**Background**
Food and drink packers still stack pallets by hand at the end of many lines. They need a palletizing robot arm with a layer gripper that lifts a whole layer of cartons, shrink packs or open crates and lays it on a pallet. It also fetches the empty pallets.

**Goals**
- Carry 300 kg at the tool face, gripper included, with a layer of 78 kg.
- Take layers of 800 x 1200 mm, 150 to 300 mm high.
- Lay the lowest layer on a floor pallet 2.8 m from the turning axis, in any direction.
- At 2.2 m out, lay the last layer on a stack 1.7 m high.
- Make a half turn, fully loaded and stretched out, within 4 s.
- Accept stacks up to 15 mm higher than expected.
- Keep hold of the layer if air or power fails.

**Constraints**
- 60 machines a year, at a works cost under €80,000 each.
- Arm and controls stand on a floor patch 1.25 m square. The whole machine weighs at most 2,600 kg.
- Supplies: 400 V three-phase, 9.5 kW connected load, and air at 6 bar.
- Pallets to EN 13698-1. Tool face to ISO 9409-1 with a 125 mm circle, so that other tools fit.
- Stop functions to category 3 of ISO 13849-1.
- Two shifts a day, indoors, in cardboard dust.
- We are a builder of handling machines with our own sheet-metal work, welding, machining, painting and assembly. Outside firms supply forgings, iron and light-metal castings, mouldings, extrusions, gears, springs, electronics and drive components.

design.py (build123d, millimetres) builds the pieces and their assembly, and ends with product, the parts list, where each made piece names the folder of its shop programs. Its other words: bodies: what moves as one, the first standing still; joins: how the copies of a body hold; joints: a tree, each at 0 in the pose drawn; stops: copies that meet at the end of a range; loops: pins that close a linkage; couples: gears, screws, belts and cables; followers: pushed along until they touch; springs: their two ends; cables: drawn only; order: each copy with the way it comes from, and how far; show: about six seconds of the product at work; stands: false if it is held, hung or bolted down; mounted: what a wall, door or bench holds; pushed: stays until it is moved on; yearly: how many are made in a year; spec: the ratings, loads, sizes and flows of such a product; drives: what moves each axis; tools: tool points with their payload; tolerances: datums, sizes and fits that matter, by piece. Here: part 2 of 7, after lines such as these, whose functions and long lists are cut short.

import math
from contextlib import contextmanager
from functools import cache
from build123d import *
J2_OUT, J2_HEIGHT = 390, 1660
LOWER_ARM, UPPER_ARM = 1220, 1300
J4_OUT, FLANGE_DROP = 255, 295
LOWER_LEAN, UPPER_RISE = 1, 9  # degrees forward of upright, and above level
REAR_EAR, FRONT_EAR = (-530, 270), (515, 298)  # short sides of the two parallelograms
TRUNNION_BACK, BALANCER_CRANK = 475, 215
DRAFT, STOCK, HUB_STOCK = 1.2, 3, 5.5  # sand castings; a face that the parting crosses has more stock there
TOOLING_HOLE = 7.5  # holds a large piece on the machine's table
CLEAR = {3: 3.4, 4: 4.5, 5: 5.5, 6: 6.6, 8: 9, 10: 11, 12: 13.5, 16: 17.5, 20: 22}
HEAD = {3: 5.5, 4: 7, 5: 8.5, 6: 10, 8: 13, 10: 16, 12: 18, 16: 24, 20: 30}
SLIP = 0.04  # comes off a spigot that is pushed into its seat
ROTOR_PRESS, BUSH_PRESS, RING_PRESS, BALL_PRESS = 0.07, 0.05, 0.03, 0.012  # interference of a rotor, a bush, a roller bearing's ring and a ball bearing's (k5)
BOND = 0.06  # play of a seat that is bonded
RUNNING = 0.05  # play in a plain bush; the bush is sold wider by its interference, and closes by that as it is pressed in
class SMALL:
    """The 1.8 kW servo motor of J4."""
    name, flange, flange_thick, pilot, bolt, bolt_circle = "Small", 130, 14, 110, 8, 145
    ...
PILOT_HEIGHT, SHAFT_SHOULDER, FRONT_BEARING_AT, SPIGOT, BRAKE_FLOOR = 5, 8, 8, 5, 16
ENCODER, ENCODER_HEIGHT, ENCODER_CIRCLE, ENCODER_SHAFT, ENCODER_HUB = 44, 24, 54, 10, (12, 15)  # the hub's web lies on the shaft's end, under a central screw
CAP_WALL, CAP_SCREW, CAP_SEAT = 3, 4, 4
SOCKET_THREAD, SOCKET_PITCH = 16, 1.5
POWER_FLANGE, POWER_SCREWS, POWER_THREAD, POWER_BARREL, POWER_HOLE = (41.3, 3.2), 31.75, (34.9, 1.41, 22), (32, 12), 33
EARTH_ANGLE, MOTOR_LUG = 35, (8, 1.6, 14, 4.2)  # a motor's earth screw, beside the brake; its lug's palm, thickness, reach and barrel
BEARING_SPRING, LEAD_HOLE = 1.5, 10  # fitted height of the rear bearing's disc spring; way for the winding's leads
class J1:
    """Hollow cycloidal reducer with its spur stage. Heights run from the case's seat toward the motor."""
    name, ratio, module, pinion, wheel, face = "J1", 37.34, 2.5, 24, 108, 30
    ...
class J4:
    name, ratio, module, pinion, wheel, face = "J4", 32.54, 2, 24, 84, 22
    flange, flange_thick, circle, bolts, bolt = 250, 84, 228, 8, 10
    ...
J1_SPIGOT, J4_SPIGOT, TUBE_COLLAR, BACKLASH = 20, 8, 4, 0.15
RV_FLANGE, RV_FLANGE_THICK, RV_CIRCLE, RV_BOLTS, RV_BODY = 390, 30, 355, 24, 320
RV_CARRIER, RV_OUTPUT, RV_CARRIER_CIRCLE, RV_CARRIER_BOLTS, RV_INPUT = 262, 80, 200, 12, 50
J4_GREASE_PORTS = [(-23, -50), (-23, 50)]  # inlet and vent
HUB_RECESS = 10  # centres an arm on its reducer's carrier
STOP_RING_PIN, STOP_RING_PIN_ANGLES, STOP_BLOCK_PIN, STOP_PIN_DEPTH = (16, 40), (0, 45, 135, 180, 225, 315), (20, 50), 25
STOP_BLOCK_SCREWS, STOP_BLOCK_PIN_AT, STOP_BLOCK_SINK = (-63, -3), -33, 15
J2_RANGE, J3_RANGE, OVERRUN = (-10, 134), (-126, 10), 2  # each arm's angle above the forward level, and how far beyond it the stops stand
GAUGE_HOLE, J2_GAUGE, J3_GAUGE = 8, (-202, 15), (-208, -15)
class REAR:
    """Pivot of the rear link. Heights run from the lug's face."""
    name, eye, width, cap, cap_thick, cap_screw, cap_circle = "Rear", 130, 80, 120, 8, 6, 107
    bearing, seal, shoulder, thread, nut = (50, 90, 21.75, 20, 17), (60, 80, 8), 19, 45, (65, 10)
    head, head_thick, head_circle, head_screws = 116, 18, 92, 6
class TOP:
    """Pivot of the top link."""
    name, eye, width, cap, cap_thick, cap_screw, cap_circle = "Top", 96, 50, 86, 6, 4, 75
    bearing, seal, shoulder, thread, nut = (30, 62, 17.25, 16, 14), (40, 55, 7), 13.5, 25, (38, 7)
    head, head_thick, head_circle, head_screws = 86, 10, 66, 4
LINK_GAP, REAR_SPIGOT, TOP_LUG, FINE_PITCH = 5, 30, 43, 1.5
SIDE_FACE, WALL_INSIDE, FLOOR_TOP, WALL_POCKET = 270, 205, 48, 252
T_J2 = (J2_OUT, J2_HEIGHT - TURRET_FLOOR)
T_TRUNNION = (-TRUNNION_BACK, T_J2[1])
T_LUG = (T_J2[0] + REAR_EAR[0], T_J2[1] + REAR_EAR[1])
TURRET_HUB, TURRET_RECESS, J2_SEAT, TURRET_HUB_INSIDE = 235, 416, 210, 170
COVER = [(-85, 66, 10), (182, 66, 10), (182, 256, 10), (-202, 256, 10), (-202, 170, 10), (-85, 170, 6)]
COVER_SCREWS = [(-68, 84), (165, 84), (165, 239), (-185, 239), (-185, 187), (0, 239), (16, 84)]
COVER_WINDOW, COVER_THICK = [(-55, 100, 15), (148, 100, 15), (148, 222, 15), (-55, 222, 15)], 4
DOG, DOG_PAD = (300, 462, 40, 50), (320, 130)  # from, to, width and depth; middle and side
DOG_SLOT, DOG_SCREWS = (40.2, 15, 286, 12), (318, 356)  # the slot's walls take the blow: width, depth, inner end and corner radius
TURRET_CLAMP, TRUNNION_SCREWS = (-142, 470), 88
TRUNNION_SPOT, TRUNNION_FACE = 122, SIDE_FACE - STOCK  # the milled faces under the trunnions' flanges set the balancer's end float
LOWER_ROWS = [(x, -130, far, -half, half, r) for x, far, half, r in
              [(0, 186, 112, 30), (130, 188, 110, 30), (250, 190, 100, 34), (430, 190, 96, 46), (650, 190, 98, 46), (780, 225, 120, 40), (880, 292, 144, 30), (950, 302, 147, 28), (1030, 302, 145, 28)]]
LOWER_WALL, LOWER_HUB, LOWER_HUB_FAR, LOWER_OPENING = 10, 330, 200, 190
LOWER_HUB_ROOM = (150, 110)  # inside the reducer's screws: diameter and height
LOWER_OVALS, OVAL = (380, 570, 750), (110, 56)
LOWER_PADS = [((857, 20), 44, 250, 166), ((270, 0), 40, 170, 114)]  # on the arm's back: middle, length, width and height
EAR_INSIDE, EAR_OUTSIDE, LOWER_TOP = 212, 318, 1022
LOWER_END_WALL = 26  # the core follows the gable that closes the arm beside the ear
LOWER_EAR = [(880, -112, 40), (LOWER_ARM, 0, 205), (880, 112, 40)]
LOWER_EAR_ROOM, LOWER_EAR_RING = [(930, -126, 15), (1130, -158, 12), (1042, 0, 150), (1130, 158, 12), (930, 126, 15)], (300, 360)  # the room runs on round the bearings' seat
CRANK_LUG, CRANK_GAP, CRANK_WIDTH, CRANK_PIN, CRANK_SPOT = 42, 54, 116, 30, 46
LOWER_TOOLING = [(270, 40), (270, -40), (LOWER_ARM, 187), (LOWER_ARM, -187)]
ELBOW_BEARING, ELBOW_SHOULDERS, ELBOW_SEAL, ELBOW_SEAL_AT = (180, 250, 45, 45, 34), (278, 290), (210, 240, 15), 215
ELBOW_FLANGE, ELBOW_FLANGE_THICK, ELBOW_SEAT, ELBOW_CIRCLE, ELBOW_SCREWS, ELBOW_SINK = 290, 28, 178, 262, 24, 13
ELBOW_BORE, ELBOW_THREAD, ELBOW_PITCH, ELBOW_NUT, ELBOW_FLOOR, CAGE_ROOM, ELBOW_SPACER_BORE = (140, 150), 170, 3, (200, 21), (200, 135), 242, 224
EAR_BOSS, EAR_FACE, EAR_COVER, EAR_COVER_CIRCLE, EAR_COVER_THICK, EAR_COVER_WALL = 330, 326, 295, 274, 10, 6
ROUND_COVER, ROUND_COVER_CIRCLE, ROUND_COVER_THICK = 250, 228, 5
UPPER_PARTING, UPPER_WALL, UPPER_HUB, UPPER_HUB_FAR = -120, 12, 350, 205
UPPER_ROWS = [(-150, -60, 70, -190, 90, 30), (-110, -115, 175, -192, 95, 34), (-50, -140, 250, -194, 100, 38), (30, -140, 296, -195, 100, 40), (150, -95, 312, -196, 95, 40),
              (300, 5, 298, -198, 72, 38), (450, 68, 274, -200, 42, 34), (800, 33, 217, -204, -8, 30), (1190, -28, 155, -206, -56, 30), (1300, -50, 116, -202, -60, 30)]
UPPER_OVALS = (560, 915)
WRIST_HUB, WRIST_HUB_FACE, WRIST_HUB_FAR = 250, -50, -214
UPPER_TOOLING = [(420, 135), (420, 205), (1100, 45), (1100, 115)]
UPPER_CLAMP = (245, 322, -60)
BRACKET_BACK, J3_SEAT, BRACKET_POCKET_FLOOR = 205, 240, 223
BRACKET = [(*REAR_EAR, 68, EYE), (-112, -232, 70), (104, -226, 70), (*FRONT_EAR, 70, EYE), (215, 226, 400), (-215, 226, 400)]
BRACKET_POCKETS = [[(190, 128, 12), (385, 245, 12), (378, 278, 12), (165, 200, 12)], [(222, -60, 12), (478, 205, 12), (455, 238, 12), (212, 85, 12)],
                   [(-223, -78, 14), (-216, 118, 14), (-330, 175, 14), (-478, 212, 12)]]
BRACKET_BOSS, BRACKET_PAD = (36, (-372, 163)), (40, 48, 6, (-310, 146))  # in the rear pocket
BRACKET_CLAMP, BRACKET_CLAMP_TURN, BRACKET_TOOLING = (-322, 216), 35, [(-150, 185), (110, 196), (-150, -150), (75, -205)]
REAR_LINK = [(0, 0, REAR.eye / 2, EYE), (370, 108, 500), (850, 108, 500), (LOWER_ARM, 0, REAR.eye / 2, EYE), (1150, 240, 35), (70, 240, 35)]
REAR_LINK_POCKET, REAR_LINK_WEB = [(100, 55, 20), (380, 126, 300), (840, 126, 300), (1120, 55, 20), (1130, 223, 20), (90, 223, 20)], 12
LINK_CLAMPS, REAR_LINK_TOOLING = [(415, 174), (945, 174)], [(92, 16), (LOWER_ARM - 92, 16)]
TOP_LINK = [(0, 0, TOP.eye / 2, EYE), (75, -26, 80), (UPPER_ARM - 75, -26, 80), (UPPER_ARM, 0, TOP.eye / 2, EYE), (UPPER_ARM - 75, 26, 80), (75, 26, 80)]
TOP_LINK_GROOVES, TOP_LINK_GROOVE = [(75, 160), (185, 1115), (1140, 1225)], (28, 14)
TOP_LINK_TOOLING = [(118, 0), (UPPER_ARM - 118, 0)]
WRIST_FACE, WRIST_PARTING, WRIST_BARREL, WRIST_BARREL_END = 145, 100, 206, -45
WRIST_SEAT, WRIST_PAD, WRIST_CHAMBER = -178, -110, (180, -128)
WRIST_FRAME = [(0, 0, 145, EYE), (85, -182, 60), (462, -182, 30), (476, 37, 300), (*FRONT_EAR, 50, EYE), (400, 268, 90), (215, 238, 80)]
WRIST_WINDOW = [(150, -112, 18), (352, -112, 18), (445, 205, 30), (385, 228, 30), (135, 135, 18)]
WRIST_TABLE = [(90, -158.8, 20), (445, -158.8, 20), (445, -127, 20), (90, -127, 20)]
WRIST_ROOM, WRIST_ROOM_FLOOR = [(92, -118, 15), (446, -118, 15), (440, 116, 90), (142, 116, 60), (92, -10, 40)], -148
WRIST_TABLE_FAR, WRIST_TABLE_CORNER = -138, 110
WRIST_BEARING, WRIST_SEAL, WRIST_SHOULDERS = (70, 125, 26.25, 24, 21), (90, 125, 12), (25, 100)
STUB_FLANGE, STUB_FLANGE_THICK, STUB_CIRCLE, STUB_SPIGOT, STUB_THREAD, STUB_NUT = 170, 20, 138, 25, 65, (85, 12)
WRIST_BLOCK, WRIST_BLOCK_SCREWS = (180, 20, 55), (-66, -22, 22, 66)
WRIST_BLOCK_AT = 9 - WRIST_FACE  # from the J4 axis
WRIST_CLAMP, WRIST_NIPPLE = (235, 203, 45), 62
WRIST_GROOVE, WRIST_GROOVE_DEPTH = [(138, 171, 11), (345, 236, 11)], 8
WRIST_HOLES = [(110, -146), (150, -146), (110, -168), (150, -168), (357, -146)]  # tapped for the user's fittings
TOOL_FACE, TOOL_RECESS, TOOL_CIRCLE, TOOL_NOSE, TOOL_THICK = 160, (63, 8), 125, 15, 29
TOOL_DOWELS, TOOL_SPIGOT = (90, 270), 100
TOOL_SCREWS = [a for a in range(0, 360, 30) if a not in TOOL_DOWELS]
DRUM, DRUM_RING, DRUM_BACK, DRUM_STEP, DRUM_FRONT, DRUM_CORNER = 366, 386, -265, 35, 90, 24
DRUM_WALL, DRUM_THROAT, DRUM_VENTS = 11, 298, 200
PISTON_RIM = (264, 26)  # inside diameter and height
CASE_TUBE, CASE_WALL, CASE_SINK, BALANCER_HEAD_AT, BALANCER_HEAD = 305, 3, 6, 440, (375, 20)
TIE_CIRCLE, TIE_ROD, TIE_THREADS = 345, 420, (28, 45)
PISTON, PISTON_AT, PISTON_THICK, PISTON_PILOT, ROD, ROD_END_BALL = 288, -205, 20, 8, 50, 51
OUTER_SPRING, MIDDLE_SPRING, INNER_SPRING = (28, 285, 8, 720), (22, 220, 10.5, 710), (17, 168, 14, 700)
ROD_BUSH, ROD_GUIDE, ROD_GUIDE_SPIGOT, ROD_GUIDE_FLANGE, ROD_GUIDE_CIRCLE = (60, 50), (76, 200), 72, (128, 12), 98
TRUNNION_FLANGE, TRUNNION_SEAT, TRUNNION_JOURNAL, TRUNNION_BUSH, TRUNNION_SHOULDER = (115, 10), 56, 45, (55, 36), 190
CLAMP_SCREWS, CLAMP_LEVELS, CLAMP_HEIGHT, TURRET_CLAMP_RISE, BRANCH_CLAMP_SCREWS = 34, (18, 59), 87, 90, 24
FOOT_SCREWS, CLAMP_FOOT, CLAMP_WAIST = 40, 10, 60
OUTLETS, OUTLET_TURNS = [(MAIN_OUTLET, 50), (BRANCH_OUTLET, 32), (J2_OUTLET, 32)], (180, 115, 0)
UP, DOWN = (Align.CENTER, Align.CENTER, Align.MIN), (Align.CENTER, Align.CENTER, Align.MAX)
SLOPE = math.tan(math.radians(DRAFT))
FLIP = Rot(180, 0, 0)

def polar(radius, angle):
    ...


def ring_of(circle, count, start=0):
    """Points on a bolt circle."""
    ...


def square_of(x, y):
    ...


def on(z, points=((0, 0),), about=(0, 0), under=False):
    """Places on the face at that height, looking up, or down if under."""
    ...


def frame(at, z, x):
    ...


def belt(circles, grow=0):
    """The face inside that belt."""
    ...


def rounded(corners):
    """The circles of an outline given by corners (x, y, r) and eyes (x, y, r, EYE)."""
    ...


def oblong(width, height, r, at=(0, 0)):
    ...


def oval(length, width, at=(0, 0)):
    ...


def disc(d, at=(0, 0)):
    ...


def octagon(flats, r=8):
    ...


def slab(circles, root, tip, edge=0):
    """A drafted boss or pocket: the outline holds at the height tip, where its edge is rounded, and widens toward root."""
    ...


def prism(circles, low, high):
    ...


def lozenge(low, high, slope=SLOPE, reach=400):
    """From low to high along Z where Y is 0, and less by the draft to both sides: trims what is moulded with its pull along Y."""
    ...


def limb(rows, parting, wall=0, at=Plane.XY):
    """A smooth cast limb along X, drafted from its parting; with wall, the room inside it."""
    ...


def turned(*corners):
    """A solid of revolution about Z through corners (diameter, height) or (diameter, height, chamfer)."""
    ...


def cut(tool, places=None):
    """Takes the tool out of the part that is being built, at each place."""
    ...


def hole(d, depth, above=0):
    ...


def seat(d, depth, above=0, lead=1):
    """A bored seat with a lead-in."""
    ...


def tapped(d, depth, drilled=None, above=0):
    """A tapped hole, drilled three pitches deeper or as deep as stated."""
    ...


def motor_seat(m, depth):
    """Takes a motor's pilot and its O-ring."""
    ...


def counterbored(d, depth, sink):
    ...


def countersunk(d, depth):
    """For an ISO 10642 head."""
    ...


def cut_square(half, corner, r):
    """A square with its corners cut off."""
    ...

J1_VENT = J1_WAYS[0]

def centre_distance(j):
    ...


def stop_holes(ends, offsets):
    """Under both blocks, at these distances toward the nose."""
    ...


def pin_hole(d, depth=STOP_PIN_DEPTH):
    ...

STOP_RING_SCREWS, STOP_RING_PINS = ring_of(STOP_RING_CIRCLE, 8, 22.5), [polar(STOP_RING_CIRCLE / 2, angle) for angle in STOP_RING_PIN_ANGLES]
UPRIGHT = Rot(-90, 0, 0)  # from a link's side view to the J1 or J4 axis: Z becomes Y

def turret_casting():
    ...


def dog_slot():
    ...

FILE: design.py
@cache
def make_turret():
    below = lambda points, z=0: [UPRIGHT * p for p in on(z, points, under=True)]
    with BuildPart() as part:
        add(turret_casting())
        cut(hole(900, 20), [UPRIGHT])
        cut(seat(J1.body, J1_SPIGOT + 1), below([(0, 0)]))
        cut(seat(J1.seal[1], J1.seal[2] + 8), below([(0, 0)], J1_SPIGOT + 1))
        cut(tapped(J1.bolt, 24), below(ring_of(J1.circle, J1.bolts, 7.5)))
        cut(UPRIGHT * prism(dog_slot(), 0, DOG_SLOT[1]))
        cut(tapped(16, 23, 27), below([(x, 0) for x in DOG_SCREWS], DOG_SLOT[1]))
        cut(tapped(6, 10, FLOOR_TOP - J1_SPIGOT), [UPRIGHT * Pos(*J1_VENT, FLOOR_TOP)])
        cut(hole(TURRET_RECESS, SIDE_FACE - J2_SEAT), on(SIDE_FACE, [T_J2]))
        cut(seat(RV_BODY, J2_SEAT - TURRET_HUB_INSIDE), on(J2_SEAT, [T_J2]))
        cut(tapped(12, 26), on(J2_SEAT, ring_of(RV_CIRCLE, RV_BOLTS), T_J2))
        cut(tapped(16, 23, 28), on(TURRET_HUB_INSIDE, stop_holes(J2_RANGE, STOP_BLOCK_SCREWS), T_J2, True))
        cut(pin_hole(STOP_BLOCK_PIN[0]), on(TURRET_HUB_INSIDE, stop_holes(J2_RANGE, [STOP_BLOCK_PIN_AT]), T_J2, True))
        cut(hole(GAUGE_HOLE, J2_SEAT - TURRET_HUB_INSIDE), on(J2_SEAT, [(-J2_GAUGE[1], J2_GAUGE[0])], T_J2))
        rear_pin_seat(T_LUG)
        for z, under in ((SIDE_FACE, False), (-SIDE_FACE, True)):
            cut(hole(TRUNNION_SPOT, SIDE_FACE - TRUNNION_FACE), on(z, [T_TRUNNION], under=under))
            cut(hole(TRUNNION_SEAT, SIDE_FACE - WALL_INSIDE), on(z, [T_TRUNNION], under=under))
            cut(tapped(8, 18), on(math.copysign(TRUNNION_FACE, z), ring_of(TRUNNION_SCREWS, 4, 45), T_TRUNNION, under))
            cut(hole(6, SIDE_FACE - WALL_POCKET + 1), on(z, COVER_SCREWS, under=under))
        cut(tapped(8, 18), on(SIDE_FACE, [(-FOOT_SCREWS, 0), (FOOT_SCREWS, 0)], TURRET_CLAMP))
    return part.part


def rear_pin_seat(at):
    cut(hole(REAR.head + 2, REAR.head_thick), on(SIDE_FACE, [at]))
    cut(seat(REAR.seal[0], REAR_SPIGOT + 1), on(SIDE_FACE - REAR.head_thick, [at]))
    cut(tapped(8, 20), on(SIDE_FACE - REAR.head_thick, ring_of(REAR.head_circle, REAR.head_screws), at))


@cache
def make_turret_cover(outlets=False):
    with BuildPart() as part:
        with BuildSketch():
            add(belt(rounded(COVER)))
            with Locations(*COVER_SCREWS):
                Circle(CLEAR[6] / 2, mode=Mode.SUBTRACT)
        extrude(amount=COVER_THICK)
        if outlets:
            for at, d in OUTLETS:
                cut(hole(d + 0.5, COVER_THICK), on(COVER_THICK, [at]))
    return part.part


@cache
def make_limit_dog():
    """It bears on Z = 0, the floor of its slot."""
    start, end, width, thick = DOG
    with BuildPart() as part:
        with Locations((start, 0, 0)):
            Box(end - start, width, thick, align=(Align.MIN, Align.CENTER, Align.MAX))
        cut(hole(CLEAR[16], thick), on(0, [(x, 0) for x in DOG_SCREWS]))
    return part.part


# ================================================================ lower arm
LOWER_PULL = Plane((0, 0, 0), x_dir=(1, 0, 0), z_dir=(0, 1, 0))
LOWER_FACE = J2_SEAT - RV_OUTPUT + HUB_RECESS


def gable(ridge):
    """What lies beyond an end that falls to both sides from its ridge."""
    return Solid.extrude(Face(Wire.make_polygon([(ridge, 0, -400), (ridge - 45, 200, -400), (1100, 200, -400), (1100, -200, -400), (ridge - 45, -200, -400)])), (0, 0, 600))


@cache
def lower_arm_shell():
    hub = prism(disc(LOWER_HUB), -300, 300) & lozenge(-LOWER_HUB_FAR - HUB_STOCK, LOWER_FACE + HUB_STOCK)
    ear = prism(LOWER_EAR, -EAR_OUTSIDE, -EAR_INSIDE)
    ear = ear.fillet(14, ear.edges().filter_by(Plane.XY)) & lozenge(-EAR_OUTSIDE + 0.5, -EAR_INSIDE - 0.5)
    lug = prism([(0, 100, 95), (0, BALANCER_CRANK, CRANK_LUG)], -100, 100)
    with BuildPart() as part:
        add(limb(LOWER_ROWS, 0, at=LOWER_PULL))
        cut(gable(LOWER_TOP))
        add(hub)
        add(ear)
        add(prism(disc(EAR_BOSS, (LOWER_ARM, 0)), -400, -ELBOW_SHOULDERS[0]) & lozenge(-EAR_FACE - HUB_STOCK, -EAR_INSIDE))
        for middle, length, width, height in LOWER_PADS:
            add(LOWER_PULL * slab(oblong(length, width, 8, middle), 60, height, 4))
        for low, high in ((CRANK_GAP / 2 - 4, CRANK_WIDTH / 2 + 7), (-CRANK_WIDTH / 2 - 7, -CRANK_GAP / 2 + 4)):
            add(lug & lozenge(low, high))
    return part.part


@cache
def lower_arm_core():
    """The room inside, with the prints that leave through the ovals and the hub."""
    rows = [(100, -90, 180, -105, 105, 30), (170, -96, 186, -104, 104, 30)] + LOWER_ROWS[2:]
    (inside, outside), low, high = LOWER_EAR_RING, 28 - EAR_OUTSIDE, -EAR_INSIDE - 24
    with BuildPart() as part:
        add(limb(rows, 0, LOWER_WALL, LOWER_PULL))
        cut(gable(LOWER_TOP - LOWER_END_WALL))
        add(turned((0, 80), (LOWER_HUB - 36, 80, 10), (LOWER_HUB - 36, 24 - LOWER_HUB_FAR, 10), (0, 24 - LOWER_HUB_FAR)))
        add(slab(disc(LOWER_HUB_ROOM[0]), 0, LOWER_HUB_ROOM[1], 10))
        add(prism(rounded(LOWER_EAR_ROOM), low, high))
        add(Pos(LOWER_ARM, 0) * turned((inside, low, 6), (outside, low, 6), (outside, high, 6), (inside, high, 6)))
        add(lower_arm_prints())
    return part.part


@cache
def lower_arm_prints():
    ovals = [LOWER_PULL * slab(oval(*OVAL, (x, 30)), 0, way * 160) for x in LOWER_OVALS for way in (1, -1)]
    return ovals + [prism(disc(LOWER_OPENING), -300, -100) & lozenge(-LOWER_HUB_FAR - 60, 0)]


ELBOW_LIP = ELBOW_SHOULDERS[0] - ELBOW_BEARING[4]  # the outer rings and their spacer are held between this and the cover


def lower_ear_core():
    return prism(disc(ELBOW_SEAL[1] - 8, (LOWER_ARM, 0)), -400, -150) & lozenge(-EAR_FACE - 50, -EAR_INSIDE + 45)


@cache
def make_lower_arm():
    elbow = (LOWER_ARM, 0)
    with BuildPart() as part:
        add(lower_arm_shell())
        cut(lower_arm_core())
        cut(lower_ear_core())
        cut(hole(LOWER_HUB + 10, 20), on(LOWER_FACE + 20) + on(-LOWER_HUB_FAR))
        cut(seat(RV_CARRIER, HUB_RECESS), on(LOWER_FACE))
        cut(tapped(16, 34), on(LOWER_FACE - HUB_RECESS, ring_of(RV_CARRIER_CIRCLE, RV_CARRIER_BOLTS, 15)))
        cut(tapped(6, 13), on(-LOWER_HUB_FAR, ring_of(ROUND_COVER_CIRCLE, 3), under=True))
        cut(tapped(10, 24), on(LOWER_FACE, STOP_RING_SCREWS))
        cut(pin_hole(STOP_RING_PIN[0]), on(LOWER_FACE, STOP_RING_PINS))
        cut(hole(EAR_BOSS + 4, 20), on(-EAR_FACE, [elbow]))
        cut(seat(ELBOW_BEARING[1], EAR_FACE - ELBOW_LIP), on(-EAR_FACE, [elbow], under=True))
        cut(seat(ELBOW_SEAL[1], 50), on(-ELBOW_LIP, [elbow], under=True))
        cut(tapped(8, 18), on(-EAR_FACE, ring_of(EAR_COVER_CIRCLE, 8, 22.5), elbow, True))
        cut(hole(CRANK_PIN, 200), on(100, [(0, BALANCER_CRANK)]))
        cut(hole(CRANK_SPOT, 10), on(CRANK_WIDTH / 2 + 10, [(0, BALANCER_CRANK)]) + on(-CRANK_WIDTH / 2, [(0, BALANCER_CRANK)]))
        cut(hole(TOOLING_HOLE, 600), on(200, LOWER_TOOLING))
    return part.part


@cache
def make_round_cover():
    with BuildPart() as part:
        with BuildSketch():
            Circle(ROUND_COVER / 2)
            with PolarLocations(ROUND_COVER_CIRCLE / 2, 3):
                Circle(CLEAR[6] / 2, mode=Mode.SUBTRACT)
        extrude(amount=ROUND_COVER_THICK)
    return part.part


# ================================================================ elbow
CAP_SHIM = 0.2  # filled at assembly with shims that set the bearings' preload, which are not drawn
ELBOW_NUT_AT, ELBOW_COVER_AT = ELBOW_SHOULDERS[1] + ELBOW_BEARING[2], ELBOW_SHOULDERS[1] + ELBOW_BEARING[4]
STUB_TOOLING = ring_of(ELBOW_CIRCLE, 4, 1.5 * 360 / ELBOW_SCREWS)
ELBOW_COVER_RIM, ELBOW_COVER_ROOM = EAR_FACE + CAP_SHIM - ELBOW_COVER_AT, ELBOW_NUT_AT + ELBOW_NUT[1] + 5 - ELBOW_COVER_AT


@cache
def make_elbow_stub():
    """Its flange bears on Z = 0, and its rim centres it in the upper arm."""
    journal, land, (bore, depth) = ELBOW_BEARING[0] + RING_PRESS, ELBOW_SEAL[0], ELBOW_BORE
    shoulder, rim = ELBOW_SHOULDERS[0] - ELBOW_BEARING[2] - ELBOW_SEAT, ELBOW_FLANGE - SLIP
    with BuildPart() as part:
        add(turned((0, depth), (bore, depth), (bore, 0, 1), (rim, 0, 1), (rim, ELBOW_FLANGE_THICK, 1), (land, ELBOW_FLANGE_THICK, 2), (land, shoulder, 2), (journal, shoulder),
                   *threaded_end(journal, ELBOW_THREAD, ELBOW_NUT_AT - ELBOW_SEAT, ELBOW_NUT[1], ELBOW_PITCH, 5)))
        cut(counterbored(12, ELBOW_FLANGE_THICK, ELBOW_SINK), on(ELBOW_FLANGE_THICK, ring_of(ELBOW_CIRCLE, ELBOW_SCREWS)))
        cut(hole(TOOLING_HOLE, ELBOW_FLANGE_THICK), on(ELBOW_FLANGE_THICK, STUB_TOOLING))
    return part.part


@cache
def make_elbow_spacer():
    """Between the backs of the two outer rings."""
    outside, width = ELBOW_BEARING[1] - 0.1, ELBOW_SHOULDERS[1] - ELBOW_SHOULDERS[0]
    with BuildPart() as part:
        add(turned((ELBOW_SPACER_BORE, 0), (outside, 0, 0.5), (outside, width, 0.5), (ELBOW_SPACER_BORE, width)))
    return part.part


@cache
def make_elbow_cover():
    """Its spigot ends on Z = 0, on the outer ring."""
    bore, fit, rim, top = CAGE_ROOM, ELBOW_BEARING[1] - SLIP, ELBOW_COVER_RIM + EAR_COVER_THICK, ELBOW_COVER_ROOM + EAR_COVER_WALL
    with BuildPart() as part:
        add(turned((0, ELBOW_COVER_ROOM), (bore, ELBOW_COVER_ROOM), (bore, 0), (fit, 0, 0.5), (fit, ELBOW_COVER_RIM), (EAR_COVER, ELBOW_COVER_RIM), (EAR_COVER, rim, 1.5),
                   (bore + 2 * EAR_COVER_WALL, rim), (bore + 2 * EAR_COVER_WALL, top, 4), (0, top)))
        cut(hole(CLEAR[8], EAR_COVER_THICK), on(rim, ring_of(EAR_COVER_CIRCLE, 8, 22.5)))
        cut(hole(6, EAR_COVER_WALL), on(top))
    return part.part


# ================================================================ upper arm
UPPER_FACE = J3_SEAT - RV_OUTPUT + HUB_RECESS
UPPER_CLAMP_PLACE = Pos(*UPPER_CLAMP) * Rot(DRAFT, 0, 0) * UPRIGHT


@cache
def upper_arm_shell():
    wrist, (x, y, z) = (UPPER_ARM, 0), UPPER_CLAMP
    with BuildPart() as part:
        add(limb(UPPER_ROWS, UPPER_PARTING))
        add(slab(disc(UPPER_HUB - 8), UPPER_PARTING, UPPER_FACE + STOCK, 8))
        add(slab(disc(UPPER_HUB + 0.6), UPPER_PARTING, -UPPER_HUB_FAR, 6))
        cut(slab(disc(ELBOW_FLANGE - 2 * STOCK - 2), -UPPER_HUB_FAR, -ELBOW_SEAT - STOCK))
        add(slab(disc(WRIST_HUB, wrist), UPPER_PARTING, WRIST_HUB_FACE + STOCK, 6))
        add(slab(disc(WRIST_HUB - 1.3, wrist), UPPER_PARTING, WRIST_HUB_FAR, 14))
        add(slab(oblong(44, 60, 10, (x, y - 30 - 58 * SLOPE)), UPPER_PARTING, z + 58, 5))
    return part.part


@cache
def upper_arm_prints():
    ovals = [Plane((x, 120, UPPER_PARTING), (1, 0, 0), (0, -1, 0)) * (prism(oval(*OVAL), 0, 200) & lozenge(-20, 120 + 0.06 * x - 10)) for x in UPPER_OVALS]
    return ovals + [slab(disc(ELBOW_FLOOR[0]), UPPER_PARTING, -UPPER_HUB_FAR - 60), slab(disc(WRIST_SEAL[0] - 10, (UPPER_ARM, 0)), UPPER_PARTING, WRIST_HUB_FACE + 45)]


@cache
def upper_arm_core():
    rows = [(-100, -90, 176, -180, 86, 34), (-50, -105, 243, -185, 94, 38), (10, -115, 284, -189, 98, 40), (60, -120, 290, -192, 99, 40), (150, -85, 308, -196, 94, 40), (300, 10, 296, -198, 71, 38)] + UPPER_ROWS[6:8] + [(1218, -31, 147, -203, -62, 30)]
    with BuildPart() as part:
        add(limb(rows, UPPER_PARTING, UPPER_WALL))
        add(turned((0, UPPER_FACE - 56), (UPPER_HUB - 44, UPPER_FACE - 56, 12), (UPPER_HUB - 44, -ELBOW_FLOOR[1] - 20), (0, -ELBOW_FLOOR[1] - 20)))
        cut(prism(disc(UPPER_HUB - 20), -300, -ELBOW_FLOOR[1]))
        add(turned((0, WRIST_HUB_FACE - 42), (WRIST_HUB - 36, WRIST_HUB_FACE - 42, 10), (WRIST_HUB - 36, WRIST_HUB_FAR + 18, 10), (0, WRIST_HUB_FAR + 18)).translate((UPPER_ARM, 0, 0)))
        add(upper_arm_prints())
    return part.part


@cache
def make_upper_arm():
    wrist = (UPPER_ARM, 0)
    with BuildPart() as part:
        add(upper_arm_shell())
        cut(upper_arm_core())
        cut(hole(UPPER_HUB + 10, 20), on(UPPER_FACE + 20))
        cut(seat(RV_CARRIER, HUB_RECESS), on(UPPER_FACE))
        cut(tapped(16, 34), on(UPPER_FACE - HUB_RECESS, ring_of(RV_CARRIER_CIRCLE, RV_CARRIER_BOLTS, 15)))
        cut(tapped(10, 24), on(UPPER_FACE, STOP_RING_SCREWS))
        cut(pin_hole(STOP_RING_PIN[0]), on(UPPER_FACE, STOP_RING_PINS))
        cut(seat(ELBOW_FLANGE, UPPER_HUB_FAR - ELBOW_SEAT), on(-UPPER_HUB_FAR, under=True))
        cut(tapped(12, 28), on(-ELBOW_SEAT, ring_of(ELBOW_CIRCLE, ELBOW_SCREWS), under=True))
        cut(hole(WRIST_HUB + 4, 20), on(WRIST_HUB_FACE + 20, [wrist]))
        cut(seat(WRIST_SEAL[0], STUB_SPIGOT + 2), on(WRIST_HUB_FACE, [wrist]))
        cut(tapped(12, 28), on(WRIST_HUB_FACE, ring_of(STUB_CIRCLE, 8, 22.5), wrist))
        cut(tapped(8, 16, above=1), [UPPER_CLAMP_PLACE * Pos(0, y, 0) for y in (-CLAMP_SCREWS, CLAMP_SCREWS)])
        cut(hole(TOOLING_HOLE, 400), on(150, UPPER_TOOLING))
    return part.part


# ================================================================ elbow bracket, links and wrist
@cache
def elbow_bracket_casting():
    with BuildPart() as part:
        add(slab(rounded(BRACKET), BRACKET_BACK, SIDE_FACE, 7))
        for pocket in BRACKET_POCKETS:
            cut(slab(rounded(pocket), SIDE_FACE, BRACKET_POCKET_FLOOR, 6))
        add(slab(disc(*BRACKET_BOSS), BRACKET_POCKET_FLOOR, SIDE_FACE))
        add(slab(oblong(*BRACKET_PAD), BRACKET_POCKET_FLOOR, SIDE_FACE - 10, 3))
        cut(slab(disc(RV_FLANGE - 2 * STOCK), SIDE_FACE, J3_SEAT + STOCK))
        cut(slab(disc(RV_BODY - 2 * STOCK - 2), J3_SEAT + STOCK, BRACKET_BACK))
    return part.part


@cache
def make_elbow_bracket():
    lug = BRACKET_BACK + TOP_LUG
    with BuildPart() as part:
        add(elbow_bracket_casting())
        cut(hole(RV_FLANGE + 4, SIDE_FACE - J3_SEAT), on(SIDE_FACE))
        cut(seat(RV_BODY, J3_SEAT - BRACKET_BACK), on(J3_SEAT))
        cut(tapped(12, 26, 29.5), on(J3_SEAT, ring_of(RV_CIRCLE, RV_BOLTS)))
        cut(tapped(16, 23, 28), on(BRACKET_BACK, stop_holes(J3_RANGE, STOP_BLOCK_SCREWS), under=True))
        cut(pin_hole(STOP_BLOCK_PIN[0]), on(BRACKET_BACK, stop_holes(J3_RANGE, [STOP_BLOCK_PIN_AT]), under=True))
        cut(hole(GAUGE_HOLE, SIDE_FACE - BRACKET_BACK), on(SIDE_FACE, [J3_GAUGE]))
        cut(tapped(12, 22), on(SIDE_FACE, [BRACKET_BOSS[1]]))  # for a lifting eye
        rear_pin_seat(REAR_EAR)
        cut(hole(TOP.head + 8, SIDE_FACE - lug), on(SIDE_FACE, [FRONT_EAR]))
        cut(seat(TOP.seal[0], TOP_LUG), on(lug, [FRONT_EAR]))
        cut(tapped(8, 18), on(lug, ring_of(TOP.head_circle, TOP.head_screws, 45), FRONT_EAR))
        cut(tapped(6, 14), on(SIDE_FACE, [polar(way * BRANCH_CLAMP_SCREWS, BRACKET_CLAMP_TURN) for way in (1, -1)], BRACKET_CLAMP))
        cut(hole(TOOLING_HOLE, SIDE_FACE - BRACKET_BACK), on(SIDE_FACE, BRACKET_TOOLING))
    return part.part


def eye_seats(p, place):
    """Bearing seat, seal seat and cap screws of a link's eye; the place lies on its open face."""
    depth = LINK_GAP + p.width - p.shoulder
    cut(hole(p.eye + 12, 10, 0), [place * Pos(0, 0, 10)])
    cut(seat(p.bearing[1], depth), [place])
    cut(hole(p.seal[1], p.width + 1), [place])
    cut(tapped(p.cap_screw, 2 * p.cap_screw + 1), [place * spot for spot in on(0, ring_of(p.cap_circle, 4, 45))])


@cache
def rear_link_casting():
    with BuildPart() as part:
        add(slab(rounded(REAR_LINK), 0, REAR.width - 2, 8))
        for x in (0, LOWER_ARM):
            add(slab(disc(REAR.eye - 6, (x, 0)), REAR.width - 12, REAR.width + STOCK))
            cut(slab(disc(REAR.seal[0] - 10, (x, 0)), REAR.width + STOCK, 0))
        cut(slab(rounded(REAR_LINK_POCKET), 0, REAR.width - 2 - REAR_LINK_WEB, 8))
    return part.part

@cache
def make_rear_link():
    with BuildPart() as part:
        add(rear_link_casting())
        for x in (0, LOWER_ARM):
            eye_seats(REAR, Pos(x, 0, REAR.width))
        cut(hole(8, REAR_LINK_WEB + 6), on(REAR.width - 2, [(x, y + way * FOOT_SCREWS) for x, y in LINK_CLAMPS for way in (1, -1)]))
        cut(hole(TOOLING_HOLE, REAR.width), on(REAR.width - 2, REAR_LINK_TOOLING))
    return part.part


@cache
def top_link_casting():
    half = TOP.width / 2
    with BuildPart() as part:
        for way, x in ((-1, 0), (1, UPPER_ARM)):
            add(slab(rounded(TOP_LINK), 0, way * (half - 2), 4))
        for way, x in ((-1, 0), (1, UPPER_ARM)):
            add(slab(disc(TOP.eye - 6, (x, 0)), 0, way * (half + STOCK)))
            for start, end in TOP_LINK_GROOVES:
                cut(slab(oblong(end - start, TOP_LINK_GROOVE[0], 8, ((start + end) / 2, 0)), way * (half - 2), way * (half - 2 - TOP_LINK_GROOVE[1]), 4))
    return part.part


@cache
def make_top_link():
    with BuildPart() as part:
        add(top_link_casting())
        eye_seats(TOP, Pos(0, 0, -TOP.width / 2) * FLIP)
        eye_seats(TOP, Pos(UPPER_ARM, 0, TOP.width / 2))
        cut(hole(TOOLING_HOLE, TOP.width), on(TOP.width / 2, TOP_LINK_TOOLING))
    return part.part


WRIST_CLAMP_PLACE = Pos(*WRIST_CLAMP[:2], WRIST_PARTING) * Rot(0, 0, WRIST_CLAMP[2] - 90) * FLIP
WRIST_NIPPLE_PLACE = frame((-WRIST_BARREL / 2 - (WRIST_NIPPLE - WRIST_BARREL_END) * SLOPE - 0.3, 0, WRIST_NIPPLE), (-1, 0, 0), (0, 1, 0))
WRIST_TOOLING, WRIST_PAD_SIZE = [(470, 130), (150, 175), (380, 246)], (232, 136, 12, (J4_OUT + centre_distance(J4) - 32, 0))


def wrist_core():
    """The gear room inside the table, open toward the J4 reducer."""
    roof = WRIST_CHAMBER[1] - STOCK
    return UPRIGHT * prism(rounded(WRIST_ROOM), WRIST_ROOM_FLOOR, roof).fuse(prism(disc(WRIST_CHAMBER[0] - 8, (J4_OUT, 0)), WRIST_SEAT - 30, roof))


@cache
def wrist_shell():
    far = WRIST_TABLE_FAR
    plan = prism(rounded([(20, -WRIST_FACE, 0), (500, -WRIST_FACE, 0), (462, -far, WRIST_TABLE_CORNER), (125, -far, WRIST_TABLE_CORNER - 30), (90, 30, 0), (20, 25, 0)]), -400, 400)
    with BuildPart() as part:
        add(slab(rounded(WRIST_FRAME), WRIST_PARTING, WRIST_FACE, 6))
        cut(slab(rounded(WRIST_WINDOW), WRIST_FACE, WRIST_PARTING))
        cut(slab(WRIST_GROOVE, WRIST_FACE, WRIST_FACE - WRIST_GROOVE_DEPTH, 4))
        add(slab(disc(WRIST_BARREL), WRIST_PARTING, WRIST_BARREL_END, 6))
        add(slab(WRIST_TABLE, WRIST_PARTING, far - 5) & (UPRIGHT * plan))
        cut(slab(disc(110), WRIST_FACE, WRIST_PARTING))
        cut(slab(disc(110), WRIST_BARREL_END, WRIST_PARTING))
    return part.part


@cache
def wrist_casting():
    return wrist_shell().cut(wrist_core())


@cache
def make_wrist():
    axis, motor = (J4_OUT, 0), (J4_OUT + centre_distance(J4), 0)
    level = lambda z, points, about=(0, 0), under=False: [UPRIGHT * p for p in on(z, points, about, under)]
    lug = WRIST_FACE - TOP_LUG
    with BuildPart() as part:
        add(wrist_casting())
        cut(seat(WRIST_BEARING[1], WRIST_FACE - WRIST_SHOULDERS[1]), on(WRIST_FACE))
        cut(tapped(6, 14), on(WRIST_FACE, ring_of(ROUND_COVER_CIRCLE, 3, 30) + WRIST_HOLES))
        cut(tapped(6, 10, 56), [WRIST_NIPPLE_PLACE])
        cut(hole(STUB_FLANGE + 6, 30), on(WRIST_BARREL_END, under=True))
        cut(seat(WRIST_BEARING[1], WRIST_SHOULDERS[0] - WRIST_BARREL_END - 30), on(WRIST_BARREL_END + 30, under=True))
        cut(hole(TOP.head + 4, 5), on(lug, [FRONT_EAR]))
        cut(seat(TOP.seal[0], TOP_LUG), on(lug, [FRONT_EAR], under=True))
        cut(tapped(8, 18), on(lug, ring_of(TOP.head_circle, TOP.head_screws, 45), FRONT_EAR, True))
        cut(hole(800, 20), level(WRIST_SEAT, [axis]))
        cut(seat(J4.body, J4_SPIGOT + 1), level(WRIST_SEAT, [axis], under=True))
        cut(hole(WRIST_CHAMBER[0], WRIST_CHAMBER[1] - WRIST_SEAT), level(WRIST_SEAT, [axis], under=True))
        cut(hole(J4.tube, 80), level(WRIST_SEAT, [axis], under=True))
        cut(tapped(J4.bolt, 22), level(WRIST_SEAT, ring_of(J4.circle, J4.bolts, 22.5), axis, True))
        cut(tapped(8, 18), level(WRIST_SEAT, [(x, WRIST_BLOCK_AT) for x in WRIST_BLOCK_SCREWS], axis, True))
        cut(UPRIGHT * prism(oblong(*WRIST_PAD_SIZE), WRIST_PAD, WRIST_PAD + 15))
        cut(motor_seat(SMALL, PILOT_HEIGHT + 1), level(WRIST_PAD, [motor]))
        cut(hole(6, WRIST_PAD - WRIST_CHAMBER[1] + 1), level(WRIST_PAD, J4_GREASE_PORTS, axis))
        cut(hole(J4.pinion_room, 61), level(WRIST_PAD, [motor]))
        cut(hole(SMALL.bolt, WRIST_PAD - WRIST_CHAMBER[1] + STOCK), level(WRIST_PAD, ring_of(SMALL.bolt_circle, 4, 45), motor))
        cut(tapped(8, 18), [WRIST_CLAMP_PLACE * Pos(0, y, 0) for y in (-CLAMP_SCREWS, CLAMP_SCREWS)])
        cut(hole(TOOLING_HOLE, WRIST_FACE - WRIST_PARTING), on(WRIST_FACE, WRIST_TOOLING))
    return part.part


@cache
def make_wrist_guard():
    """Keeps the tool's hoses off the J4 reducer."""
    with BuildPart() as part:
        Box(*WRIST_BLOCK, align=DOWN)
        cut(hole(CLEAR[8], WRIST_BLOCK[2]), on(0, [(x, 0) for x in WRIST_BLOCK_SCREWS]))
        cut(hole(GAUGE_HOLE, WRIST_BLOCK[2]))
    return part.part


@cache
def make_wrist_stub():
    journal, neck = WRIST_BEARING[0] + RING_PRESS, WRIST_SEAL[0]
    shoulder = WRIST_SHOULDERS[0] - WRIST_BEARING[2] - WRIST_HUB_FACE
    nut = WRIST_SHOULDERS[1] + WRIST_BEARING[2] - WRIST_HUB_FACE
    with BuildPart() as part:
        add(turned((0, -STUB_SPIGOT), (neck - SLIP, -STUB_SPIGOT, 1), (neck - SLIP, 0), (STUB_FLANGE, 0, 1), (STUB_FLANGE, STUB_FLANGE_THICK, 1), (neck, STUB_FLANGE_THICK),
                   (neck, shoulder, 2), (journal, shoulder), *threaded_end(journal, STUB_THREAD, nut, STUB_NUT[1], 2)))
        cut(hole(CLEAR[12], STUB_FLANGE_THICK), on(STUB_FLANGE_THICK, ring_of(STUB_CIRCLE, 8, 22.5)))
    return part.part


def threaded_end(journal, thread, nut_at, nut_height, pitch, run_out=3):
    """Corners of a journal's end: a relief, and the thread for its lock nut."""
    relief = thread - 2 * pitch
    return [(journal, nut_at - run_out, 1), (relief, nut_at - run_out), (relief, nut_at), (thread, nut_at), (thread, nut_at + nut_height + 2, pitch), (0, nut_at + nut_height + 2)]


def pivot_heights(p):
    """Where the inner rings begin and end."""
    middle = p.shoulder + p.bearing[2]
    return middle - p.bearing[3], middle + p.bearing[3]


@cache
def make_rear_pin():
    p, (first, last) = REAR, pivot_heights(REAR)
    neck, foot = p.seal[0], -p.head_thick - REAR_SPIGOT
    with BuildPart() as part:
        add(turned((0, foot), (neck - SLIP, foot, 1), (neck - SLIP, -p.head_thick), (p.head, -p.head_thick, 1), (p.head, 0, 1), (neck, 0), (neck, first, 1.5),
                   (p.bearing[0] + RING_PRESS, first), *threaded_end(p.bearing[0] + RING_PRESS, p.thread, last, p.nut[1], FINE_PITCH)))
        cut(counterbored(8, p.head_thick, 9), on(0, ring_of(p.head_circle, p.head_screws)))
    return part.part


@cache
def make_top_pin():
    p, (first, last) = TOP, pivot_heights(TOP)
    neck, foot = p.seal[0] - SLIP / 2, -TOP_LUG - p.head_thick
    with BuildPart() as part:
        add(turned((0, foot), (p.head, foot, 1), (p.head, -TOP_LUG, 0.5), (neck, -TOP_LUG), (neck, first, 1),
                   (p.bearing[0] + RING_PRESS, first), *threaded_end(p.bearing[0] + RING_PRESS, p.thread, last, p.nut[1], FINE_PITCH)))
        cut(hole(CLEAR[8], p.head_thick), on(-TOP_LUG, ring_of(p.head_circle, p.head_screws, 45)))
    return part.part


@cache
def make_pivot_cap(p):
    """Its spigot ends on Z = 0, on the outer ring."""
    under = LINK_GAP + p.width - p.shoulder - 2 * p.bearing[2] + CAP_SHIM
    top, bore, fit = under + p.cap_thick, p.seal[1], p.bearing[1] - SLIP
    with BuildPart() as part:
        add(turned((0, under + 2), (bore, under + 2), (bore, 0), (fit, 0, 0.5), (fit, under), (p.cap, under), (p.cap, top, 1.5), (0, top)))
        cut(hole(CLEAR[p.cap_screw], p.cap_thick), on(top, ring_of(p.cap_circle, 4, 45)))
    return part.part


@cache
def make_tool_flange():
    """Its face lies on Z = 0."""
    with BuildPart() as part:
        add(turned((TOOL_RECESS[0], 0, 0.5), (TOOL_FACE - SLIP, 0, 1), (TOOL_FACE - SLIP, TOOL_NOSE), (J4.carrier, TOOL_NOSE, 1), (J4.carrier, TOOL_THICK, 0.5), (TOOL_SPIGOT - SLIP, TOOL_THICK),
                   (TOOL_SPIGOT - SLIP, TOOL_THICK + 4, 0.5), (J4.seal[1], TOOL_THICK + 4, 1), (J4.seal[1], TOOL_RECESS[1]), (TOOL_RECESS[0], TOOL_RECESS[1])))
        cut(tapped(10, 17), on(0, [polar(TOOL_CIRCLE / 2, a) for a in TOOL_SCREWS], under=True))
        cut(turned((0, 0), (10, 0), (10, -10.5), (0, -13.5)), on(0, [polar(TOOL_CIRCLE / 2, a) for a in TOOL_DOWELS], under=True))
        cut(hole(CLEAR[8], TOOL_THICK - TOOL_NOSE), on(TOOL_THICK, [polar(J4.carrier_circle / 2, a) for a in J4.carrier_angles]))
    return part.part


# ================================================================ balancer
@cache
def balancer_drum_casting():
    with BuildPart() as part:
        add(slab(disc(DRUM_RING), DRUM_FRONT + STOCK, DRUM_STEP, 4))
        add(slab(disc(DRUM), DRUM_STEP, DRUM_BACK, DRUM_CORNER))
    return part.part


def balancer_drum_core():
    """The wall keeps its thickness round the back corner, and grows by the outside's draft toward the ring that feeds it."""
    room, floor = DRUM - 2 * DRUM_WALL, DRUM_BACK + DRUM_WALL
    core = turned((0, floor), (room, floor), (room, -65), (DRUM_THROAT, -40), (DRUM_THROAT, DRUM_FRONT + STOCK), (DRUM_THROAT - 4, DRUM_FRONT + 80), (0, DRUM_FRONT + 80))
    return core.fillet(DRUM_CORNER - DRUM_WALL, core.edges().filter_by(GeomType.CIRCLE).sort_by(Axis.Z)[:1])


@cache
def make_balancer_drum():
    with BuildPart() as part:
        add(balancer_drum_casting())
        cut(balancer_drum_core())
        cut(hole(DRUM_RING + 20, 10), on(DRUM_FRONT + 10))
        cut(seat(CASE_TUBE + 1, CASE_SINK), on(DRUM_FRONT))
        cut(tapped(16, TIE_THREADS[0] + 4), on(DRUM_FRONT, ring_of(TIE_CIRCLE, 4, 45)))
        cut(hole(TRUNNION_BUSH[0], 420), [UPRIGHT * Pos(0, 0, 210)])
        cut(hole(8, DRUM_WALL), on(DRUM_BACK + DRUM_WALL, ring_of(DRUM_VENTS, 4, 45)))  # vents, tapped for the screws that jack the piston forward to fit the crank pin
    return part.part


CASE_LENGTH = BALANCER_HEAD_AT - DRUM_FRONT + CASE_SINK


@cache
def make_spring_case():
    with BuildPart() as part:
        with BuildSketch():
            Circle(CASE_TUBE / 2)
            Circle(CASE_TUBE / 2 - CASE_WALL, mode=Mode.SUBTRACT)
        extrude(amount=CASE_LENGTH)
    return part.part


@cache
def make_balancer_head():
    with BuildPart() as part:
        with BuildSketch():
            Circle(BALANCER_HEAD[0] / 2)
            Circle(ROD_GUIDE_SPIGOT / 2, mode=Mode.SUBTRACT)
            with PolarLocations(ROD_GUIDE_CIRCLE / 2, 6):
                Circle(CLEAR[8] / 2, mode=Mode.SUBTRACT)
            with PolarLocations(TIE_CIRCLE / 2, 4, 45):
                Circle(CLEAR[16] / 2, mode=Mode.SUBTRACT)
            with PolarLocations(DRUM_VENTS / 2, 4, 45):
                Circle(TOOLING_HOLE / 2, mode=Mode.SUBTRACT)
        extrude(amount=BALANCER_HEAD[1])
    return part.part


@cache
def make_rod_guide():
    """Its flange bears on Z = 0, on the inside of the head."""
    (body, reach), (flange, thick), (bush, length) = ROD_GUIDE, ROD_GUIDE_FLANGE, ROD_BUSH
    spigot, front, room = ROD_GUIDE_SPIGOT - SLIP, BALANCER_HEAD[1], ROD + 4
    with BuildPart() as part:
        add(turned((bush, front, 1), (spigot, front, 1), (spigot, 0), (flange, 0, 0.5), (flange, -thick, 3), (body, -thick, 2), (body, -reach, 2), (bush, -reach, 1),
                   (bush, length - reach), (room, length - reach), (room, front - length), (bush, front - length)))
        cut(hole(8, thick), on(0, ring_of(ROD_GUIDE_CIRCLE, 6)))
    return part.part


@cache
def make_balancer_piston():
    """The outer spring and the rod bear on Z = 0, and each smaller spring on the pilot of the one round it. Off the robot, the rim moves back 3 mm and rests on the drum's floor."""
    first, second, third = [outer - 2 * wire - 4 for wire, outer, *_ in (OUTER_SPRING, MIDDLE_SPRING, INNER_SPRING)]
    rim, back = PISTON_RIM[0], -PISTON_THICK - PISTON_RIM[1]
    with BuildPart() as part:
        add(turned((CLEAR[20], -PISTON_THICK), (rim, -PISTON_THICK), (rim, back, 1), (PISTON, back, 1), (PISTON, 0, 1),
                   (first, 0), (first, PISTON_PILOT, 2), (second, PISTON_PILOT), (second, 2 * PISTON_PILOT, 2),
                   (third, 2 * PISTON_PILOT), (third, 3 * PISTON_PILOT, 2), (ROD + 0.2, 3 * PISTON_PILOT, 1), (ROD + 0.2, 0), (CLEAR[20], 0)))
    return part.part


def crank_pin():
    """The balancer's pin on the lower arm, seen from the trunnions."""
    x, z = polar(BALANCER_CRANK, 180 - LOWER_LEAN)
    return J2_OUT + TRUNNION_BACK + x, z


ROD_EYE_AT = math.hypot(*crank_pin())
ROD_LENGTH = 790


@cache
def make_balancer_rod():
    with BuildPart() as part:
        Cylinder(ROD / 2, ROD_LENGTH, align=UP)
        cut(tapped(20, 36), on(0, under=True))
        cut(tapped(30, 60), on(ROD_LENGTH))
    return part.part


@cache
def make_coil_spring(wire, outer, length):
    with BuildPart() as part:
        with BuildSketch():
            Circle(outer / 2)
            Circle(outer / 2 - wire, mode=Mode.SUBTRACT)
        extrude(amount=length)
    return part.part


SPRING_ROOM = BALANCER_HEAD_AT - PISTON_AT


def make_balancer_spring():
    return make_coil_spring(*OUTER_SPRING[:2], SPRING_ROOM)


def make_middle_balancer_spring():
    return make_coil_spring(*MIDDLE_SPRING[:2], SPRING_ROOM - PISTON_PILOT)


def make_inner_balancer_spring():
    return make_coil_spring(*INNER_SPRING[:2], SPRING_ROOM - 2 * PISTON_PILOT)


@cache
def make_trunnion():
    """Its flange bears on Z = 0."""
    (flange, thick), step = TRUNNION_FLANGE, TRUNNION_SHOULDER - TRUNNION_FACE
    end, journal = step - TRUNNION_BUSH[1] + 1, TRUNNION_JOURNAL - RUNNING
    with BuildPart() as part:
        add(turned((0, thick), (flange, thick, 1.5), (flange, 0), (TRUNNION_SEAT - SLIP, 0), (TRUNNION_SEAT - SLIP, step, 1), (journal, step), (journal, end, 1.5), (0, end)))
        cut(countersunk(8, thick), on(thick, ring_of(TRUNNION_SCREWS, 4, 45)))
    return part.part


@cache
def make_crank_pin():
    """Its head bears on Z = 0; a washer and a screw hold the other end."""
    with BuildPart() as part:
        add(turned((0, 8), (42, 8, 1), (42, 0), (CRANK_PIN - SLIP, 0), (CRANK_PIN - SLIP, 0.5 - CRANK_WIDTH, 1), (0, 0.5 - CRANK_WIDTH)))
        cut(tapped(12, 24), on(0.5 - CRANK_WIDTH, under=True))
    return part.part


# ================================================================ servo motors
def tie_points(m, start=22.5):
    return ring_of(m.tie_circle, 4, start)


@cache
def motor_housing_casting(m):
    corner = m.bolt_circle / 2 + HEAD[m.bolt] / 2 + 4
    with BuildPart() as part:
        add(slab(cut_square(m.flange / 2, 2 * (m.flange / 2 - corner / math.sqrt(2)), 5), 0, m.flange_thick))
        add(slab(octagon(m.flats - 2 * m.housing * SLOPE), m.flange_thick, m.housing + STOCK))
        add(slab(oblong(m.flange - 2, m.flange - 2, m.flange / 5), 0, -STOCK))
        add(slab(disc(m.pilot + 2 * STOCK), -STOCK, -PILOT_HEIGHT - STOCK))
    return part.part


def motor_housing_bore(m):
    """Corners of the bore, from the front: lip, seal, bearing, room for the end turns, stator."""
    floor = FRONT_BEARING_AT + m.front[2] + 1
    return [(m.seal[0] + 4, -PILOT_HEIGHT), (m.seal[0] + 4, -2), (m.seal[1], -2), (m.seal[1], FRONT_BEARING_AT, 0.5), (m.front[1], FRONT_BEARING_AT), (m.front[1], floor, 0.5),
            (m.stator - 6, floor), (m.stator - 6, m.stack_from), (m.stator, m.stack_from), (m.stator, m.housing, 0.5)]


@cache
def make_motor_housing(m):
    with BuildPart() as part:
        add(motor_housing_casting(m))
        cut(turned((0, -20), (300, -20), (300, 0), (m.pilot - SLIP, 0), (m.pilot - SLIP, -PILOT_HEIGHT, 0.5), *motor_housing_bore(m), (300, m.housing), (300, m.housing + 20), (0, m.housing + 20)))
        cut(hole(CLEAR[m.bolt], m.flange_thick), on(m.flange_thick, ring_of(m.bolt_circle, 4, 45)))
        cut(tapped(m.tie, 3 * m.tie), on(m.housing, tie_points(m)))
    return part.part


def socket_places(m):
    z = (m.housing + BRAKE_FLOOR + m.brake_housing) / 2
    reach = m.boss[0] if m.boss else brake_flats(m) / 2 + (m.brake_housing - z + 12) * SLOPE
    return [Rot(0, 0, turn) * Pos(reach, offset, z) * Rot(0, 90, 0) for turn, offset in m.sockets]


def power_screws():
    return square_of(POWER_SCREWS / 2, POWER_SCREWS / 2)


def earth_place(m):
    """On the bare floor of the brake's room; the lug points along X, toward the power socket."""
    return Rot(0, 0, EARTH_ANGLE) * Pos((m.brake + m.cavity) / 4, 0, m.housing + BRAKE_FLOOR) * Rot(0, 0, -97)


def brake_flats(m):
    return m.flats - 2 * m.housing * SLOPE


@cache
def brake_housing_casting(m):
    with BuildPart() as part:
        add(slab(octagon(brake_flats(m)), m.housing - SPIGOT - STOCK, m.brake_housing + STOCK))
        if m.boss:
            face, left, right = m.boss
            add(slab(oblong(36, right - left, 3, (face + STOCK - 18, (left + right) / 2)), m.housing - SPIGOT - STOCK, m.brake_housing + STOCK))
        cut(slab(disc(m.cavity - 2 * STOCK - 2), m.brake_housing + STOCK, m.housing + BRAKE_FLOOR + STOCK, 3))
    return part.part


def rear_bearing_at(m):
    return m.housing - SPIGOT


@cache
def make_brake_housing(m):
    front, floor = rear_bearing_at(m), m.housing + BRAKE_FLOOR
    shoulder = front + m.rear[2] + BEARING_SPRING
    with BuildPart() as part:
        add(brake_housing_casting(m))
        cut(turned((0, front - 20), (300, front - 20), (300, m.housing), (m.stator - SLIP, m.housing), (m.stator - SLIP, front, 0.5), (m.rear[1], front, 0.5), (m.rear[1], shoulder),
                   (m.rear[1] - 8, shoulder), (m.rear[1] - 8, floor), (m.cavity, floor), (m.cavity, m.brake_housing, 0.5), (300, m.brake_housing), (300, m.cap), (0, m.cap)))
        cut(counterbored(m.tie, m.brake_housing - m.housing, m.tie + 1), on(m.brake_housing, tie_points(m)))
        cut(tapped(CAP_SCREW, 10), on(m.brake_housing, tie_points(m, 67.5)))
        cut(tapped(m.brake_screw, 13, 15), on(floor, ring_of(m.brake_circle, 3, 60)))
        cut(hole(LEAD_HOLE, BRAKE_FLOOR + SPIGOT), on(floor, [(m.cavity / 2 - LEAD_HOLE / 2 - 0.5, 0)]))
        cut(tapped(4, 10), [earth_place(m)])
        if m.boss:
            power, signal = socket_places(m)
            cut(hole(m.flats, 10), [power * Pos(0, 0, 10)])
            cut(hole(POWER_HOLE, 25), [power])
            cut(tapped(3, 8), [power * spot for spot in on(0, power_screws())])
            cut(hole(SOCKET_THREAD, 40), [signal])
        else:
            cut(hole(SOCKET_THREAD, 30, 2), socket_places(m))
    return part.part


@cache
def make_encoder_cap(m):
    dome, flats, screws = disc(ENCODER_CIRCLE + 16), brake_flats(m) - 1, tie_points(m, 67.5)
    inward = lambda circles: [(x, y, r - CAP_WALL) for x, y, r in circles]
    with BuildPart() as part:
        add(slab(octagon(flats), m.brake_housing, m.cap, 5))
        add(slab(dome, m.cap, m.dome, 5))
        cut(slab(inward(octagon(flats)), m.brake_housing, m.cap - CAP_WALL, 2).cut(*[slab(disc(14, spot), m.cap, m.brake_housing) for spot in screws]))
        cut(slab(inward(dome), m.cap - CAP_WALL, m.dome - CAP_WALL, 2))
        for spot in screws:
            cut(slab(disc(8, spot), m.cap, m.brake_housing + CAP_SEAT))
        cut(hole(CLEAR[CAP_SCREW], CAP_SEAT), on(m.brake_housing + CAP_SEAT, screws))
    return part.part


def shaft_keys(m):
    """Middle and length of the keys for the gear and for the brake."""
    return [(-SHAFT_SHOULDER - m.end_length / 2, m.end_length - 12), (m.housing + BRAKE_FLOOR + 12, 18)]


def key_solid(m, length, height):
    return Plane.YZ * Rot(0, 0, 90) * prism(oval(length, m.key[0]), 0, height)


def ground_seats(m):
    """Diameter and both ends of the shaft's seats for the front bearing, the rotor and the rear bearing."""
    return [(m.front[0] + BALL_PRESS, -SHAFT_SHOULDER, FRONT_BEARING_AT + m.front[2]), (m.hub + ROTOR_PRESS, m.stack_from, m.stack_from + m.stack + 2),
            (m.rear[0] + BALL_PRESS, rear_bearing_at(m), rear_bearing_at(m) + m.rear[2])]


@cache
def make_motor_shaft(m):
    (front_seat, _, front), (rotor_seat, _, stack_end), (rear_seat, rear, _) = ground_seats(m)
    tip, brake_end = 1 - SHAFT_SHOULDER - m.end_length, m.housing + BRAKE_FLOOR + 25
    end = m.housing + BRAKE_FLOOR + m.brake_length + ENCODER_HUB[0]
    with BuildPart() as part:
        add(turned((0, tip), (m.end - 0.01, tip, 0.5), (m.end - 0.01, -SHAFT_SHOULDER), (front_seat, -SHAFT_SHOULDER, 1), (front_seat, front), (m.front[0] + 6, front), (m.front[0] + 6, front + 4),
                   (m.hub + 8, front + 4, 0.5), (m.hub + 8, m.stack_from), (rotor_seat, m.stack_from), (rotor_seat, stack_end, 1), (m.rear[0] + 6, stack_end), (m.rear[0] + 6, rear),
                   (rear_seat, rear), (rear_seat, rear + m.rear[2]), (m.brake_bore - 0.01, rear + m.rear[2] + 1), (m.brake_bore - 0.01, brake_end, 0.5),
                   (ENCODER_SHAFT - 0.02, brake_end), (ENCODER_SHAFT - 0.02, end, 0.5), (0, end)))
        for (z, length), d in zip(shaft_keys(m), (m.end, m.brake_bore)):
            cut(key_solid(m, length, 10), [Pos(d / 2 - m.key[2], 0, z)])
        cut(tapped(m.end_screw, 2 * m.end_screw + 2), on(tip, under=True))
        cut(tapped(4, 10), on(end))
    return part.part


@cache
def make_key(m, which):
    with BuildPart() as part:
        add(key_solid(m, shaft_keys(m)[which][1], m.key[1]))
    return part.part


@cache
def make_bearing_spring(m):
    """Its free rim stands 0.2 beyond the rear bearing's face, at Z = 0."""
    rim, hole_rim = m.rear[1] - 1.5, m.rear[1] - 7.5
    with BuildPart() as part:
        add(turned((rim, -0.2), (rim, 0.3), (hole_rim, BEARING_SPRING), (hole_rim, BEARING_SPRING - 0.5)))
    return part.part


@cache
def make_stator(m):
    """Laminations and potted end turns."""
    low, high = m.stack_from, m.stack_from + m.stack
    with BuildPart() as part:
        add(turned((m.gap, low), (m.gap + 4, low), (m.gap + 4, low - m.end_turns, 3), (m.stator - 10, low - m.end_turns, 3), (m.stator - 10, low), (m.stator - BOND, low, 0.5), (m.stator - BOND, high, 0.5),
                   (m.stator - 10, high), (m.stator - 10, high + m.end_turns, 3), (m.gap + 4, high + m.end_turns, 3), (m.gap + 4, high), (m.gap, high)))
    return part.part


@cache
def make_rotor(m):
    """A laminated hub with a magnet for each pole."""
    with BuildPart() as part:
        with BuildSketch(Plane.XY.offset(m.stack_from)):
            Circle(m.gap / 2 - 0.8)
            Circle(m.hub / 2, mode=Mode.SUBTRACT)
            with PolarLocations(m.gap / 2, m.poles):
                Rectangle(10, 4, mode=Mode.SUBTRACT)
            if m.rotor_holes:
                d, circle = m.rotor_holes
                with PolarLocations(circle / 2, m.poles, 180 / m.poles):
                    Circle(d / 2, mode=Mode.SUBTRACT)
        extrude(amount=m.stack)
    return part.part


@cache
def make_brake_body(m):
    """Friction flange, armature and coil; the disc turns in the slot between them."""
    hub = m.brake_bore + 16
    with BuildPart() as part:
        add(turned((hub, 0), (m.brake, 0, 0.5), (m.brake, m.brake_length, 1), (20, m.brake_length), (20, 26), (hub, 26), (hub, 13.1), (m.brake_circle - 10, 13.1), (m.brake_circle - 10, 4.9), (hub, 4.9)))
        cut(hole(CLEAR[m.brake_screw], m.brake_length), on(m.brake_length, ring_of(m.brake_circle, 3, 60)))
        cut(hole(3, 5.5), on(m.brake_length, ring_of(ENCODER_CIRCLE, 2, 90)))
    return part.part
